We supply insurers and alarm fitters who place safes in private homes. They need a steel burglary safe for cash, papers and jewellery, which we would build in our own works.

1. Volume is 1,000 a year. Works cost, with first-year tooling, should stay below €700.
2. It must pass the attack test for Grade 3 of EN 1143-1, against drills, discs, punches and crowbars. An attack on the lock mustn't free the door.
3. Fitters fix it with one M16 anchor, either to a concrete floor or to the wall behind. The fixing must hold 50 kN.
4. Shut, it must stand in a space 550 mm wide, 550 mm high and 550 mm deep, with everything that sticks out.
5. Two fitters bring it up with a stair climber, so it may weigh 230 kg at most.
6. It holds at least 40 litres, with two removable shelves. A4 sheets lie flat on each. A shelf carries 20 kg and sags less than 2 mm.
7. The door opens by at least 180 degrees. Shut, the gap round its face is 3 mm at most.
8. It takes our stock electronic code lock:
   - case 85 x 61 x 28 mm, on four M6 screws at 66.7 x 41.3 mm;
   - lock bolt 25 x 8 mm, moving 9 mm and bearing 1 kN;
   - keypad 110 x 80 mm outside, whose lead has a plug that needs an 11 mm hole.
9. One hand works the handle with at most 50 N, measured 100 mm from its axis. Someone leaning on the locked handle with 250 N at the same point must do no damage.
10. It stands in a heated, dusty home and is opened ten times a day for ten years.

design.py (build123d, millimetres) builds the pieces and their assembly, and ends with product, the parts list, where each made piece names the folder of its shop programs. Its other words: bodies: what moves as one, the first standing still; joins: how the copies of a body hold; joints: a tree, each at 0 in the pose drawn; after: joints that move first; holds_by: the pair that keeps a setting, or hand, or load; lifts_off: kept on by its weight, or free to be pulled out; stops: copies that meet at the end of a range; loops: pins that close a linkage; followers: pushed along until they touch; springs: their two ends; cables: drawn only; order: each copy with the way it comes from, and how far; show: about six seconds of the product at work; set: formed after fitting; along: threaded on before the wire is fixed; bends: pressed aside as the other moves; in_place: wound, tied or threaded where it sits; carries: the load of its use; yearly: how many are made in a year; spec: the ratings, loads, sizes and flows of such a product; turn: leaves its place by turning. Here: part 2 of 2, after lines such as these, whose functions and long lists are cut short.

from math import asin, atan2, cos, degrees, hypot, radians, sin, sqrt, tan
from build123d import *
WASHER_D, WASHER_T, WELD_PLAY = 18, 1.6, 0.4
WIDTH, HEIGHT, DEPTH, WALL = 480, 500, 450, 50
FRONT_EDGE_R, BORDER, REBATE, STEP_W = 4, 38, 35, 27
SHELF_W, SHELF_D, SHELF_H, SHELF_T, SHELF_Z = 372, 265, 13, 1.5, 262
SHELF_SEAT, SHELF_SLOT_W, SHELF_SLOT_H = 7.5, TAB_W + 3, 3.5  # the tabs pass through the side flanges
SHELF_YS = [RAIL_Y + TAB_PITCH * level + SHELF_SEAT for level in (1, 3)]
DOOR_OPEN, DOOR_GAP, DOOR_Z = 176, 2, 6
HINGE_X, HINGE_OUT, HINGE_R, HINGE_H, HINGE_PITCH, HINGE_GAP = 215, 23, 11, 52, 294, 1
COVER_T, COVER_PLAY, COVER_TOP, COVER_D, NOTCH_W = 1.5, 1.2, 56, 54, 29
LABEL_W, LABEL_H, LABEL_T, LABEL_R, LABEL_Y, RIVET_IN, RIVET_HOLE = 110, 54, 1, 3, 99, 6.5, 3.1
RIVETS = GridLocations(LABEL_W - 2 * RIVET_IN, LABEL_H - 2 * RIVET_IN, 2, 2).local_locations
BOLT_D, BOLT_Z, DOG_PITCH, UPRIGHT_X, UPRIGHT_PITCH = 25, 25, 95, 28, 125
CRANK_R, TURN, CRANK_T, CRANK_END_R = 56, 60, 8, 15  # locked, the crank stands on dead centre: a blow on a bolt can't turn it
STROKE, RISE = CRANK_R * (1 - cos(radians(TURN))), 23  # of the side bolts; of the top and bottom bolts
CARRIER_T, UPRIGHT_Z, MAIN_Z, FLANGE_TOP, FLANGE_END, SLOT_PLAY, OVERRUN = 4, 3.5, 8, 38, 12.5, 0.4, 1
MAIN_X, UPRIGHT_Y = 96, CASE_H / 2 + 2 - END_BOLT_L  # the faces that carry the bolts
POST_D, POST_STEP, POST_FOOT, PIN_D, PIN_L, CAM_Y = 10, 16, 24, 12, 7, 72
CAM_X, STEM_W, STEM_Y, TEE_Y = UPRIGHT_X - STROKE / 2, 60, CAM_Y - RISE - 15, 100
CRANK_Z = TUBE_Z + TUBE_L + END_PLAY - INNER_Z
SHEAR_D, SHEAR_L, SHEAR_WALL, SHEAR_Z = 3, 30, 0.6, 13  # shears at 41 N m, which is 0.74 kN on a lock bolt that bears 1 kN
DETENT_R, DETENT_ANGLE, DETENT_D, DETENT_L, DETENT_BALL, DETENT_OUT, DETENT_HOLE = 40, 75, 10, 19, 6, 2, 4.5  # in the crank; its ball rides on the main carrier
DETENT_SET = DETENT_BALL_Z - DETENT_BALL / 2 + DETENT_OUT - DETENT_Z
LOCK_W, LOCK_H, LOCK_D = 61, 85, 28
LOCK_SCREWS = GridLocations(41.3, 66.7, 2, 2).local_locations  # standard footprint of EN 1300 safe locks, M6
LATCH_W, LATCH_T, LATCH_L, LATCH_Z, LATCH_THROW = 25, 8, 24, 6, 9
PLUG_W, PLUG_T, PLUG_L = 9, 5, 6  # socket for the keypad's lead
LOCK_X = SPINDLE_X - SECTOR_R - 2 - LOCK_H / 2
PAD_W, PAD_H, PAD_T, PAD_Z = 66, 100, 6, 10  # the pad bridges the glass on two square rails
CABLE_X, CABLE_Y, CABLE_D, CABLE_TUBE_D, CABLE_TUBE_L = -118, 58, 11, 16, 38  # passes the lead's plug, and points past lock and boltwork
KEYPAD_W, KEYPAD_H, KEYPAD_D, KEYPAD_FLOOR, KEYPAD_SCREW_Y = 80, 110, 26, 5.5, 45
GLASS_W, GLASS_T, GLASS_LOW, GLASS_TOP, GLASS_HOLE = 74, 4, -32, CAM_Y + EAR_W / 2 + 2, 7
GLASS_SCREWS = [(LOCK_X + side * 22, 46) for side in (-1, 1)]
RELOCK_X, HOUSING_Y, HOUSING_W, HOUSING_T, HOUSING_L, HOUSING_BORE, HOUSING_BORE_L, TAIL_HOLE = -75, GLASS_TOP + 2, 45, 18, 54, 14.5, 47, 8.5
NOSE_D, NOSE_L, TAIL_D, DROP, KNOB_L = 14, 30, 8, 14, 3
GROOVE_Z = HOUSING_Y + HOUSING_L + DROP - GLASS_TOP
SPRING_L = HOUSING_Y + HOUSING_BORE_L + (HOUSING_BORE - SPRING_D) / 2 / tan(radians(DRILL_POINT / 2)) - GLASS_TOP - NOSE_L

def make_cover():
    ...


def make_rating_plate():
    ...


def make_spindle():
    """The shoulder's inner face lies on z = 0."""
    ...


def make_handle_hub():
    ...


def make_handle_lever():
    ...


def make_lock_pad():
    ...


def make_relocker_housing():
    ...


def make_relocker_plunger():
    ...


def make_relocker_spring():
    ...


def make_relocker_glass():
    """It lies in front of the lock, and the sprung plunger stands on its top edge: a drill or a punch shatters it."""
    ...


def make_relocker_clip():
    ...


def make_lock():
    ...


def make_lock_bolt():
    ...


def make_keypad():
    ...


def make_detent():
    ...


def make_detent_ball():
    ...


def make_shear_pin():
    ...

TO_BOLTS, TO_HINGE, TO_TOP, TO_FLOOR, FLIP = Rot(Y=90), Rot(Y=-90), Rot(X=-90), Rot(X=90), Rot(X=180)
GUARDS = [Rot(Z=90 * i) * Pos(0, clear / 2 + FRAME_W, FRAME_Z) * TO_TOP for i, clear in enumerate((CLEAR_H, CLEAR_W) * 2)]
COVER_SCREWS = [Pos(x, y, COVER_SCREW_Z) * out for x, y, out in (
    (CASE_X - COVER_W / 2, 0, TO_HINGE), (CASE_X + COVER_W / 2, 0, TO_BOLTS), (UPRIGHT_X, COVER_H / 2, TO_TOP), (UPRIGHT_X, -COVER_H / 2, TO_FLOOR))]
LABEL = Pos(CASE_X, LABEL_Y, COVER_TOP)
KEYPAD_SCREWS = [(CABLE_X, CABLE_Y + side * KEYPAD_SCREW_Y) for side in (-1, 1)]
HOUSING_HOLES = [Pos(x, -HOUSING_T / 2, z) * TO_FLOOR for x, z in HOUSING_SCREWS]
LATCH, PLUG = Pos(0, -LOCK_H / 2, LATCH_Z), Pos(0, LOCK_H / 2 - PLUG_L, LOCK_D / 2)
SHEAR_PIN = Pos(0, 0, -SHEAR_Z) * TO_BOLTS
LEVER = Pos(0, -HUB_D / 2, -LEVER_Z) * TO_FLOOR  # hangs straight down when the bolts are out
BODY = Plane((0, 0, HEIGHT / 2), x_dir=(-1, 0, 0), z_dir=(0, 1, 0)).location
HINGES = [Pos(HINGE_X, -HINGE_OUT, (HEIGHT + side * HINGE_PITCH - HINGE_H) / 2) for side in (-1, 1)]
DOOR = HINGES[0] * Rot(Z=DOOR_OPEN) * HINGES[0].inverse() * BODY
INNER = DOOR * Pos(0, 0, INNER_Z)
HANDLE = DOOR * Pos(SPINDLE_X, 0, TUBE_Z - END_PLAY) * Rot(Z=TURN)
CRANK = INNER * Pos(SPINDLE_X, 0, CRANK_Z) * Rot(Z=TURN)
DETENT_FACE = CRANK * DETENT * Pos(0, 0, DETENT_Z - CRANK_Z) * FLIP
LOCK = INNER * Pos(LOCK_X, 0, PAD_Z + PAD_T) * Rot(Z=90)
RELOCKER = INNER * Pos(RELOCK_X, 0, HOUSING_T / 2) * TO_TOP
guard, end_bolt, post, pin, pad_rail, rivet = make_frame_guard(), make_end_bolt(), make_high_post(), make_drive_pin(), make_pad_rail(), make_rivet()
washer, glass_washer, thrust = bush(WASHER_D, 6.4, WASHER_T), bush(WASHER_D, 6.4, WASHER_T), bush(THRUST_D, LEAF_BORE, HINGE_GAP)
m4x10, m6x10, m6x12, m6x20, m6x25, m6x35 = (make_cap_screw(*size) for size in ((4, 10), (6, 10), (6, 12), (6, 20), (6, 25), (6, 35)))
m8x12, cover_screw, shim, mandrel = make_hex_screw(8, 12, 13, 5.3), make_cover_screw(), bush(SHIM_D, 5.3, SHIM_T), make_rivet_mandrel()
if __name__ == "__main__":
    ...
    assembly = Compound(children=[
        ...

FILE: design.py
        CRANK * Pos(0, 0, CRANK_T + WASHER_T) * m6x12,  # Crank screw-1
        HANDLE * make_spindle(),  # Spindle-1
        HANDLE * make_handle_hub(),  # Handle hub-1
        HANDLE * LEVER * make_handle_lever(),  # Handle lever-1
        HANDLE * SHEAR_PIN * Pos(0, 0, -SHEAR_L / 2) * make_shear_pin(),  # Shear pin-1
        DETENT_FACE * make_detent(),  # Detent-1
        DETENT_FACE * Pos(0, 0, -DETENT_SET) * make_detent_ball(),  # Detent ball-1

        *[INNER * Pos(LOCK_X + s * (PAD_H - PAD_Z) / 2, -PAD_W / 2, PAD_Z / 2) * TO_TOP * pad_rail for s in (-1, 1)],  # Pad rail
        LOCK * Pos(0, 0, -PAD_T) * make_lock_pad(),  # Lock pad-1
        LOCK * make_lock(),  # Lock-1
        LOCK * LATCH * make_lock_bolt(),  # Lock bolt-1
        *[LOCK * place * Pos(0, 0, LOCK_D) * m6x35 for place in LOCK_SCREWS],  # Lock screw
        INNER * Pos(0, 0, WASHER_T) * make_relocker_glass(),  # Relocker glass-1
        *[INNER * Pos(x, y, z) * glass_washer for z in (0, WASHER_T + GLASS_T) for x, y in GLASS_SCREWS],  # Glass washer
        *[INNER * Pos(x, y, 2 * WASHER_T + GLASS_T) * m6x12 for x, y in GLASS_SCREWS],  # Glass screw
        RELOCKER * Pos(0, 0, HOUSING_Y) * make_relocker_housing(),  # Relocker housing-1
        *[RELOCKER * Pos(0, 0, HOUSING_Y) * place * m6x25 for place in HOUSING_HOLES],  # Relocker screw
        RELOCKER * Pos(0, 0, GLASS_TOP) * make_relocker_plunger(),  # Relocker plunger-1
        RELOCKER * Pos(0, 0, GLASS_TOP + NOSE_L) * make_relocker_spring(),  # Relocker spring-1
        RELOCKER * Pos(0, 0, GLASS_TOP + GROOVE_Z) * make_relocker_clip(),  # Relocker clip-1
        DOOR * Pos(CABLE_X, CABLE_Y, DOOR_Z) * FLIP * make_keypad(),  # Keypad-1
        *[DOOR * Pos(x, y, DOOR_Z - KEYPAD_FLOOR) * FLIP * m4x10 for x, y in KEYPAD_SCREWS],  # Keypad screw
        *[INNER * place * Pos(0, 0, -COVER_T - COVER_PLAY) * shim for place in COVER_SCREWS],  # Cover shim
        INNER * make_cover(),  # Cover-1
        INNER * LABEL * make_rating_plate(),  # Rating plate-1
        *[INNER * LABEL * place * Pos(0, 0, LABEL_T) * rivet for place in RIVETS],  # Rivet
        *[INNER * LABEL * place * Pos(0, 0, LABEL_T) * mandrel for place in RIVETS],  # Rivet mandrel
        *[INNER * place * cover_screw for place in COVER_SCREWS],  # Cover screw
    ])


def at(frame, *point):
    return list((frame * Pos(*point)).position)


def way(frame, *direction):
    return list(Vector(at(frame, *direction)) - frame.position)


def copies(piece, *numbers):
    return [f"{piece}-{n}" for n in numbers or [1]]


def made(material, finish, *pieces, **more):
    return {piece: {"folder": piece.lower().replace(" ", "_"), "material": material, "finish": finish, **more} for piece in pieces}


def put(names, direction=(0, 0, 1), travel=60, frame=DOOR):
    return {"put": names, "from": way(frame, *direction), "travel": travel}


def fit_bolts(numbers, x, y):
    return (put([SLIDING_BOLTS[n - 1] for n in numbers], (x, y, 0), 80),
            {"put": copies("Bolt screw", *numbers), "path": [way(DOOR, -13 * x, -13 * y, 0), way(DOOR, 0, 0, 60)]})


def thread(male, d, pitch, start, end):
    return {"male": male, "d": d, "pitch": pitch, "from": start, "to": end}


S235, DC01, FREE, STAINLESS = "mild steel S235", "steel DC01", "free-cutting steel 11SMnPb30", "stainless steel 303"
PAINT, ZINC = "#566878 paint", "zinc steel"
CONCRETE = {"bought": "steel-fibre and corundum concrete, 2.8 kg a litre, poured", "material": "concrete", "finish": "grey concrete"}
SAFE_LOCK = {"bought": "electronic safe lock EN 1300 class B, motor bolt, 3 V", "material": "zinc", "finish": ZINC}
BALL_PLUNGER = {"bought": "ball plunger M10 x 19, slot, steel, 20 to 40 N", "material": "mild steel", "finish": "blackened steel"}
DOWEL = {"material": "hardened steel, 60 HRC", "finish": "ground steel"}
BLIND_RIVET = "blind rivet 3 x 6, dome, aluminium, grip 1.5 to 3.5"
ONE_TWO, ONE_TO_FOUR = (1, 2), (1, 2, 3, 4)
JAMBS, GUIDES = ["Lock jamb-1", "Hinge jamb-1"], ["Side guide-1", *copies("End guide", 1, 2)]
FRONT_CORNER = (WIDTH / 2 - FRONT_EDGE_R - HINGE_X, HINGE_OUT + FRONT_EDGE_R)
WIDE_OPEN = round(180 - DOOR_OPEN + degrees(atan2(*FRONT_CORNER[::-1]) - asin((HINGE_R + FRONT_EDGE_R) / hypot(*FRONT_CORNER))), 1)  # the leaves meet the body
SHELF_TILT = 22.5
SLIDING_BOLTS = copies("Moving bolt", *ONE_TO_FOUR) + copies("End bolt", *ONE_TO_FOUR)
PLATE_SCREWS = copies("High post screw", *ONE_TO_FOUR) + copies("Glass screw", 1, 2) + copies("Relocker screw", 1, 2)
THREAD_LOCKED = [  # medium-strength thread lock on all that turns or shakes
    *[(f"Bolt screw-{n}", bolt) for n, bolt in enumerate(SLIDING_BOLTS, 1)],
    *[(f"{male}-{n}", f"{female}-{n}") for male, female, count in (("Seat screw", "Fixed bolt", 4), ("Pin screw", "Drive pin", 2)) for n in range(1, count + 1)],
    *[(screw, "Inner plate-1") for screw in PLATE_SCREWS], *[(screw, "Lock pad-1") for screw in copies("Lock screw", *ONE_TO_FOUR)],
    ("Crank screw-1", "Spindle-1"), ("Detent-1", "Crank-1")]

product = {
    "name": "Grade 3 home safe",
    "yearly": 1000,

    "pieces": {
        **made(S235, PAINT, "Front plate", "Rebate rim", "Sill", "Head", "Lock jamb", "Hinge jamb", "Liner", "Liner side", "Anchor sleeve", "Shell top", "Shell base",
               "Back plate", "Hinge knuckle", "Hinge leaf", "Door face", "Door rim", "Spindle tube", "Cable tube", "Inner plate", "Case hinge side",
               "Case bolt side", "Side guide", "End guide", "Lock pad", "Pad rail", "Bolt seat"),
        **made(DC01, PAINT, "Shelf rail", "Shelf", "Cover"),
        **made("case-hardening steel 16MnCr5", "steel", "Hard plate"),
        **made("wear steel 450 HB", "steel", "Frame guard"),
        **made("aluminium 5052-H32", "#27337a anodised aluminium", "Rating plate"),
        **made(FREE, "nickel", "Fixed bolt", "Moving bolt", "End bolt"),
        **made(S235, ZINC, "Main carrier", "Upper carrier", "Lower carrier", "Crank", "Relocker housing"),
        **made(FREE, ZINC, "High post", "Drive pin", "Relocker plunger"),
        **made("stainless steel 420", "stainless steel", "Spindle"),
        **made(STAINLESS, "stainless steel", "Handle hub", "Handle lever"),
        **made("spring steel", "spring steel", "Relocker spring"),
        "Body barrier": {**CONCRETE, "grams": 107200}, "Door barrier": {**CONCRETE, "grams": 8100},  # the maker mixes and casts them in place
        "Lock": {**SAFE_LOCK, "grams": 400},
        "Lock bolt": {**SAFE_LOCK, "grams": 35},
        "Keypad": {"bought": "safe lock keypad with two AA cells, 3 V", "material": "ABS", "finish": "black plastic", "grams": 250},
        "Detent": {**BALL_PLUNGER, "grams": 9, "threads": [thread(True, DETENT_D, 1.5, [0, 0, -DETENT_L], [0, 0, 0])]},
        "Detent ball": {**BALL_PLUNGER, "material": "hardened steel", "finish": "hardened steel", "grams": 1},
        "Hinge pin": {"bought": "hardened dowel pin 12 m6 x 60, steel, ISO 8734", **DOWEL, "grams": 53},
        "Crank pin": {"bought": "hardened dowel pin 12 m6 x 24, steel, ISO 8734", **DOWEL, "grams": 21},
        "Thrust washer": {"bought": "bronze thrust washer 12 x 20 x 1", "material": "phosphor bronze", "finish": "bronze", "grams": 2},
        "Relocker glass": {"bought": "toughened glass 4 mm, 74 x 120, two holes", "material": "glass", "finish": "clear", "grams": 81},

        "Glass washer": {"bought": "plastic washer M6, 6.4 x 18 x 1.6, wide, nylon", "material": "pa66", "finish": "white nylon", "grams": 0.4},
        "Seal": {"bought": "self-adhesive soft foam strip 10 x 4.5", "material": "foam", "finish": "#33393f rubber", "grams": 11},
        "Anchor cap": {"bought": "ribbed push-in cap for a 42 mm hole", "material": "LDPE", "finish": "#566878 plastic", "grams": 4},
        "Rivet": {"bought": BLIND_RIVET, "material": "aluminium AlMg3.5", "finish": "aluminium", "grams": 0.13, "set": True},
        "Rivet mandrel": {"bought": BLIND_RIVET, "material": "mild steel", "finish": ZINC, "grams": 0.17, "set": True},
        "Washer": {"bought": "large or penny washer ISO7093 M6, 18 x 1.6, zinc steel", "material": "mild steel", "finish": ZINC, "grams": 2.8},
        "Cover shim": {"bought": "plain washer ISO7089 M5, 5.3 x 10 x 1, zinc steel", "material": "mild steel", "finish": ZINC, "grams": 0.4},
        "Shear pin": {"bought": "slotted spring pin ISO 8752 3 x 30, heavy duty, 6.32 kN", "material": "spring steel", "finish": "oiled spring steel", "grams": 1},
        "Seat screw": {"bought": "ISO4017 M8x12"}, "Relocker clip": {"bought": "DIN6799 6"}, "Relocker screw": {"bought": "ISO4762 M6x25"},
        "Bolt screw": {"bought": "ISO4017 M8x12"}, "Glass screw": {"bought": "ISO4762 M6x12"}, "High post screw": {"bought": "ISO4762 M6x20"},
        "Pin screw": {"bought": "ISO4762 M6x10"}, "Crank screw": {"bought": "ISO4762 M6x12"}, "Lock screw": {"bought": "ISO4762 M6x35"},
        "Keypad screw": {"bought": "ISO4762 M4x10"}, "Cover screw": {"bought": "ISO7380 M5x8", "finish": ZINC},
    },
    "bodies": {
        "body": ["Front plate-1"],
        "door": ["Door face-1", "Door rim-1", "Spindle tube-1", "Cable tube-1", "Hard plate-1", "Door barrier-1", "Inner plate-1", "Case hinge side-1",
                 "Case bolt side-1", "Side guide-1", "Lock pad-1", "Lock-1", "Relocker glass-1", "Relocker housing-1", "Relocker plunger-1",
                 "Relocker spring-1", "Relocker clip-1", "Keypad-1", "Cover-1", "Rating plate-1", *PLATE_SCREWS,
                 *[f"{piece}-{n}" for piece in ("Hinge leaf", "End guide", "Pad rail", "Keypad screw") for n in ONE_TWO],
                 *[f"{piece}-{n}" for piece in ("Bolt seat", "Fixed bolt", "Seat screw", "High post", "Washer", "Glass washer", "Lock screw", "Rivet", "Rivet mandrel", "Cover shim", "Cover screw") for n in ONE_TO_FOUR]],
        "handle": ["Spindle-1", "Handle hub-1", "Handle lever-1", "Shear pin-1", "Crank-1", "Washer-5", "Crank pin-1", "Crank screw-1", "Detent-1"],
        "side bolts": ["Main carrier-1", *copies("Moving bolt", *ONE_TO_FOUR), *copies("Bolt screw", *ONE_TO_FOUR), *copies("Drive pin", 1, 2), *copies("Pin screw", 1, 2)],
        "top bolts": ["Upper carrier-1", *copies("End bolt", 1, 2), *copies("Bolt screw", 5, 6)],
        "bottom bolts": ["Lower carrier-1", *copies("End bolt", 3, 4), *copies("Bolt screw", 7, 8)],
        "lock bolt": ["Lock bolt-1"],
        "detent ball": ["Detent ball-1"],
    },
    "joins": [
        *[[a, b, "weld"] for a, others in {  # MIG; the seams that show are ground flush
            "Front plate-1": ["Rebate rim-1", "Shell top-1", "Shell base-1", *copies("Hinge knuckle", 1, 2)],
            "Sill-1": ["Rebate rim-1", "Liner-1", "Frame guard-3", *JAMBS],
            "Head-1": ["Rebate rim-1", "Liner-1", "Frame guard-1", *JAMBS],
            "Lock jamb-1": ["Rebate rim-1", "Liner side-1", "Frame guard-4"],
            "Hinge jamb-1": ["Rebate rim-1", "Liner side-2", "Frame guard-2"],
            "Liner-1": [*copies("Liner side", 1, 2), *copies("Anchor sleeve", 1, 2)],
            "Liner side-1": copies("Shelf rail", 1, 2),
            "Liner side-2": copies("Shelf rail", 3, 4),
            "Shell base-1": ["Shell top-1", "Anchor sleeve-1"],
            "Back plate-1": ["Shell top-1", "Shell base-1", "Anchor sleeve-2"],
            "Door face-1": ["Door rim-1", "Spindle tube-1", "Cable tube-1", *copies("Hinge leaf", 1, 2)],
            "Inner plate-1": ["Door rim-1", "Spindle tube-1", *copies("Pad rail", 1, 2), "Case hinge side-1", "Case bolt side-1", *GUIDES, *copies("Bolt seat", *ONE_TO_FOUR)],
            "Lock pad-1": copies("Pad rail", 1, 2),
            "Case hinge side-1": ["Case bolt side-1", *copies("Bolt seat", *ONE_TO_FOUR)]}.items() for b in others],
        *[[f"Hinge pin-{n}", f"Hinge knuckle-{n}", "press"] for n in ONE_TWO],
        *[[f"Anchor cap-{n}", f"Anchor sleeve-{n}", "press"] for n in ONE_TWO],
        *[["Seal-1", bar, "glue"] for bar in ("Sill-1", "Head-1", *JAMBS)],
        *[[f"Cover shim-{n}", "Case hinge side-1" if n == 1 else "Case bolt side-1", "glue"] for n in ONE_TO_FOUR],
        *[[f"Shelf-{n}", rail, "rests"] for n in ONE_TWO for rail in copies("Shelf rail", *ONE_TO_FOUR)],
        *[[rivet, "Cover-1", "stake"] for rivet in copies("Rivet", *ONE_TO_FOUR)],  # blind rivets: the mandrel swells the tail and stays in it
        *[[f"Rivet mandrel-{n}", f"Rivet-{n}", "crimp"] for n in ONE_TO_FOUR],
        ["Crank pin-1", "Crank-1", "press"], ["Handle lever-1", "Handle hub-1", "press"], ["Shear pin-1", "Handle hub-1", "press"], ["Shear pin-1", "Spindle-1", "press"],
        *[[a, b, "glue"] for a, b in THREAD_LOCKED],
    ],
    "bends": [["Seal-1", "Inner plate-1"]],
    "joints": [
        {"name": "door", "type": "hinge", "on": "body", "moves": "door", "at": at(HINGES[0]), "axis": [0, 0, 1], "range": [-DOOR_OPEN, WIDE_OPEN], "lifts_off": True, "holds_by": "hand"},
        {"name": "handle", "type": "hinge", "on": "door", "moves": "handle", "at": at(CRANK), "axis": way(DOOR, 0, 0, -1), "range": [0, TURN],
         "holds_by": ["Detent ball-1", "Main carrier-1"]},
        {"name": "side bolts", "type": "slide", "on": "door", "moves": "side bolts", "at": at(INNER, MAIN_X, 0, BOLT_Z), "axis": way(DOOR, 1, 0, 0), "range": [0, STROKE]},
        {"name": "top bolts", "type": "slide", "on": "door", "moves": "top bolts", "at": at(INNER, UPRIGHT_X, UPRIGHT_Y, BOLT_Z), "axis": [0, 0, 1], "range": [0, RISE]},
        {"name": "bottom bolts", "type": "slide", "on": "door", "moves": "bottom bolts", "at": at(INNER, UPRIGHT_X, -UPRIGHT_Y, BOLT_Z), "axis": [0, 0, -1], "range": [0, RISE]},
        {"name": "lock", "type": "slide", "on": "door", "moves": "lock bolt", "at": at(LOCK * LATCH), "axis": way(DOOR, 1, 0, 0), "range": [0, LATCH_THROW],
         "after": {"handle": TURN}, "holds_by": ["Lock bolt-1", "Lock-1"]},  # it drives nothing: it stands in the way of the crank's sector
        {"name": "detent", "type": "slide", "on": "handle", "moves": "detent ball", "at": at(DETENT_FACE), "axis": way(DOOR, 0, 0, 1),
         "range": [-DETENT_SET, DETENT_OUT - DETENT_SET]},
    ],
    "loops": [
        {"type": "slot", "between": ["side bolts", "handle"], "at": at(CRANK, CRANK_R, 0, MAIN_Z + CARRIER_T / 2 - CRANK_Z), "axis": way(DOOR, 0, 0, 1), "along": [0, 0, 1]},
        *[{"type": "slot", "between": [body, "side bolts"], "at": at(INNER, CAM_X, s * CAM_Y, UPRIGHT_Z + CARRIER_T / 2), "axis": way(DOOR, 0, 0, 1),
           "along": way(DOOR, 1, -s * RISE / STROKE, 0)} for body, s in (("top bolts", 1), ("bottom bolts", -1))],
    ],
    "followers": [{"joint": "detent", "between": ["Detent ball-1", "Main carrier-1"], "toward": -1}],
    "stops": [
        {"joint": "door", "at": -DOOR_OPEN, "between": ["Inner plate-1", "Seal-1"]},
        {"joint": "door", "at": WIDE_OPEN, "between": ["Hinge leaf-1", "Front plate-1"]},
        {"joint": "handle", "at": 0, "between": ["Main carrier-1", "High post-1"]},
        {"joint": "handle", "at": TURN, "between": ["Crank pin-1", "Main carrier-1"]},
    ],
    "springs": [{"copy": "Relocker spring-1", "from": ["door", at(RELOCKER, 0, 0, GLASS_TOP + NOSE_L)], "to": ["door", at(RELOCKER, 0, 0, GLASS_TOP + NOSE_L + SPRING_L)]}],
    "cables": [{"d": 4, "finish": "black rubber", "through": [
        *[["door", at(DOOR, CABLE_X, CABLE_Y, z), way(DOOR, 0, 0, 1)] for z in (DOOR_Z, DOOR_Z + CABLE_TUBE_L)],
        ["door", at(LOCK * PLUG, CABLE_Y / 3, 4 * PLUG_L, 0), way(LOCK, -1, 0, 0)], ["door", at(LOCK * PLUG), way(LOCK, 0, -1, 0)]]}],
    "order": [
        {"put": ["Front plate-1"]},
        put(["Rebate rim-1"], frame=BODY),
        {"group": "frame", "steps": [{"put": ["Sill-1"]}, put(JAMBS, (0, 1, 0), frame=BODY), put(["Head-1"], (0, 1, 0), frame=BODY),
                                     *[put([f"Frame guard-{n}"], frame=BODY * place) for n, place in enumerate(GUARDS, 1)]]},
        put(["@frame"], frame=BODY),
        *[{"group": f"side {n}", "steps": [{"put": [f"Liner side-{n}"]}, put(copies("Shelf rail", 2 * n - 1, 2 * n), (-s, 0, 0), frame=BODY)]} for n, s in ((1, 1), (2, -1))],
        {"group": "liner", "steps": [{"put": ["Liner-1"]}, put(["@side 1"], (1, 0, 0), frame=BODY), put(["@side 2"], (-1, 0, 0), frame=BODY),
                                     put(["Anchor sleeve-1"], (0, -1, 0), frame=BODY), put(["Anchor sleeve-2"], frame=BODY)]},
        put(["@liner"], frame=BODY),
        put(["Shell base-1"], (0, -1, 0), HEIGHT, BODY),
        put(["Shell top-1"], travel=DEPTH, frame=BODY),
        {"put": ["Body barrier-1"], "in_place": "poured"},
        put(["Back plate-1"], frame=BODY),
        put(copies("Hinge knuckle", 1, 2), (0, 0, -1), frame=BODY),
        put(copies("Hinge pin", 1, 2), (0, 1, 0)),
        put(copies("Thrust washer", 1, 2), (0, 1, 0)),
        {"group": "door", "steps": [
            {"put": ["Door face-1"]},
            put(["Spindle tube-1", "Cable tube-1"]), put(["Door rim-1"]), put(["Hard plate-1"]),
            {"put": ["Door barrier-1"], "in_place": "poured"},
            {"group": "case", "steps": [{"put": ["Inner plate-1"]}, put(copies("Pad rail", 1, 2)), put(["Lock pad-1"]),
                                        put(["Case hinge side-1"]), put(copies("Bolt seat", *ONE_TO_FOUR)), put(["Case bolt side-1"]), put(GUIDES)]},  # welded with dummy bolts through them
            put(["@case"]), put(copies("Hinge leaf", 1, 2), (0, 0, -1)),
            put(copies("Fixed bolt", *ONE_TO_FOUR), (-1, 0, 0)), put(copies("Seat screw", *ONE_TO_FOUR), (1, 0, 0), 20),
            put(copies("Glass washer", 1, 2)), {"put": ["Relocker glass-1"], "path": [way(DOOR, 0, PAD_W / 2 - GLASS_LOW + 1, 0), way(DOOR, 0, 0, 60)]},
            put(copies("Glass washer", 3, 4)), put(copies("Glass screw", 1, 2)),
            {"group": "relocker", "steps": [{"put": ["Relocker plunger-1"]}, put(["Relocker spring-1"], (0, 1, 0)), put(["Relocker housing-1"], (0, 1, 0), 80),
                                            put(["Relocker clip-1"], travel=20)]},
            put(["@relocker"]), put(copies("Relocker screw", 1, 2)),  # slid up against its spring until the screws start
            put(copies("High post", *ONE_TO_FOUR)), put(["Upper carrier-1", "Lower carrier-1"]),  # greased, like all that slides
            *fit_bolts((5, 6), 0, 1), *fit_bolts((7, 8), 0, -1),
            {"group": "main", "steps": [{"put": ["Main carrier-1"]}, put(copies("Drive pin", 1, 2), (0, 0, -1)), put(copies("Pin screw", 1, 2))]},
            put(["@main"]), put(copies("Washer", *ONE_TO_FOUR)), put(copies("High post screw", *ONE_TO_FOUR)), *fit_bolts(ONE_TO_FOUR, 1, 0),
            {"group": "handle", "steps": [{"put": ["Handle hub-1"]}, put(["Handle lever-1"], frame=HANDLE * LEVER), put(["Spindle-1"]), put(["Shear pin-1"], frame=HANDLE * SHEAR_PIN)]},
            put(["@handle"], (0, 0, -1), 80),
            {"group": "crank", "steps": [{"put": ["Crank-1"]}, put(["Crank pin-1"], (0, 0, -1))]},
            put(["@crank"]), put(["Washer-5"]), put(["Crank screw-1"]), put(["Detent-1", "Detent ball-1"]),
            put(["Keypad-1"], (0, 0, -1)), put(copies("Keypad screw", 1, 2), (0, 0, -1)),  # its lead goes through the tube, to the socket in the lock's end
            put(["Lock-1", "Lock bolt-1"]), put(copies("Lock screw", *ONE_TO_FOUR)),
            {"group": "cover", "steps": [{"put": ["Cover-1"]}, put(["Rating plate-1"]), *[put([f"Rivet-{n}", f"Rivet mandrel-{n}"]) for n in ONE_TO_FOUR]]},
            *[put([f"Cover shim-{n}"], travel=20, frame=INNER * place) for n, place in enumerate(COVER_SCREWS, 1)],
            put(["@cover"]), *[put([f"Cover screw-{n}"], travel=20, frame=INNER * place) for n, place in enumerate(COVER_SCREWS, 1)]]},
        put(["@door"], (0, 1, 0)),
        put(["Seal-1"], (0, 0, -1), frame=BODY),
        {"put": ["Anchor cap-1"], "path": [[0, 0, 40], [0, -DEPTH, 0]]},
        put(["Anchor cap-2"], (0, 0, -1), DEPTH, BODY),
        *[{"put": [f"Shelf-{n}"], "turn": {"at": at(BODY, -SHELF_W / 2, y - SHELF_SEAT, 0), "axis": way(BODY, 0, 0, 1), "angle": SHELF_TILT},  # tilted to pass the frame
           "path": [way(BODY, 14, 0, 0), way(BODY, 0, -20, 0), way(BODY, 0, 0, -DEPTH)]} for n, y in enumerate(SHELF_YS, 1)],
    ],
    "show": [
        {"move": {"handle": TURN}, "seconds": 0.8}, {"move": {"handle": 0}, "seconds": 0.6},
        {"move": {"door": -DOOR_OPEN}, "seconds": 1.6}, {"move": {"handle": TURN}, "seconds": 0.6}, {"move": {"lock": LATCH_THROW}, "seconds": 0.3},
        {"move": {"lock": 0}, "seconds": 0.3}, {"move": {"handle": 0}, "seconds": 0.6}, {"move": {"door": 0}, "seconds": 1.6},
    ],
    "carries": [{"on": ["Shelf-1"], "newtons": 200}, {"on": ["Shelf-2"], "newtons": 200}],
    "spec": {"volts": 3, "grams": 206000, "size": [None, None, HEIGHT],
             "work": [{"drive": "handle", "by": "hand", "out": "side bolts", "travel": STROKE, "newtons": 160}],
             "loads": [{"joint": "handle", "newton_metres": 25}]},
}
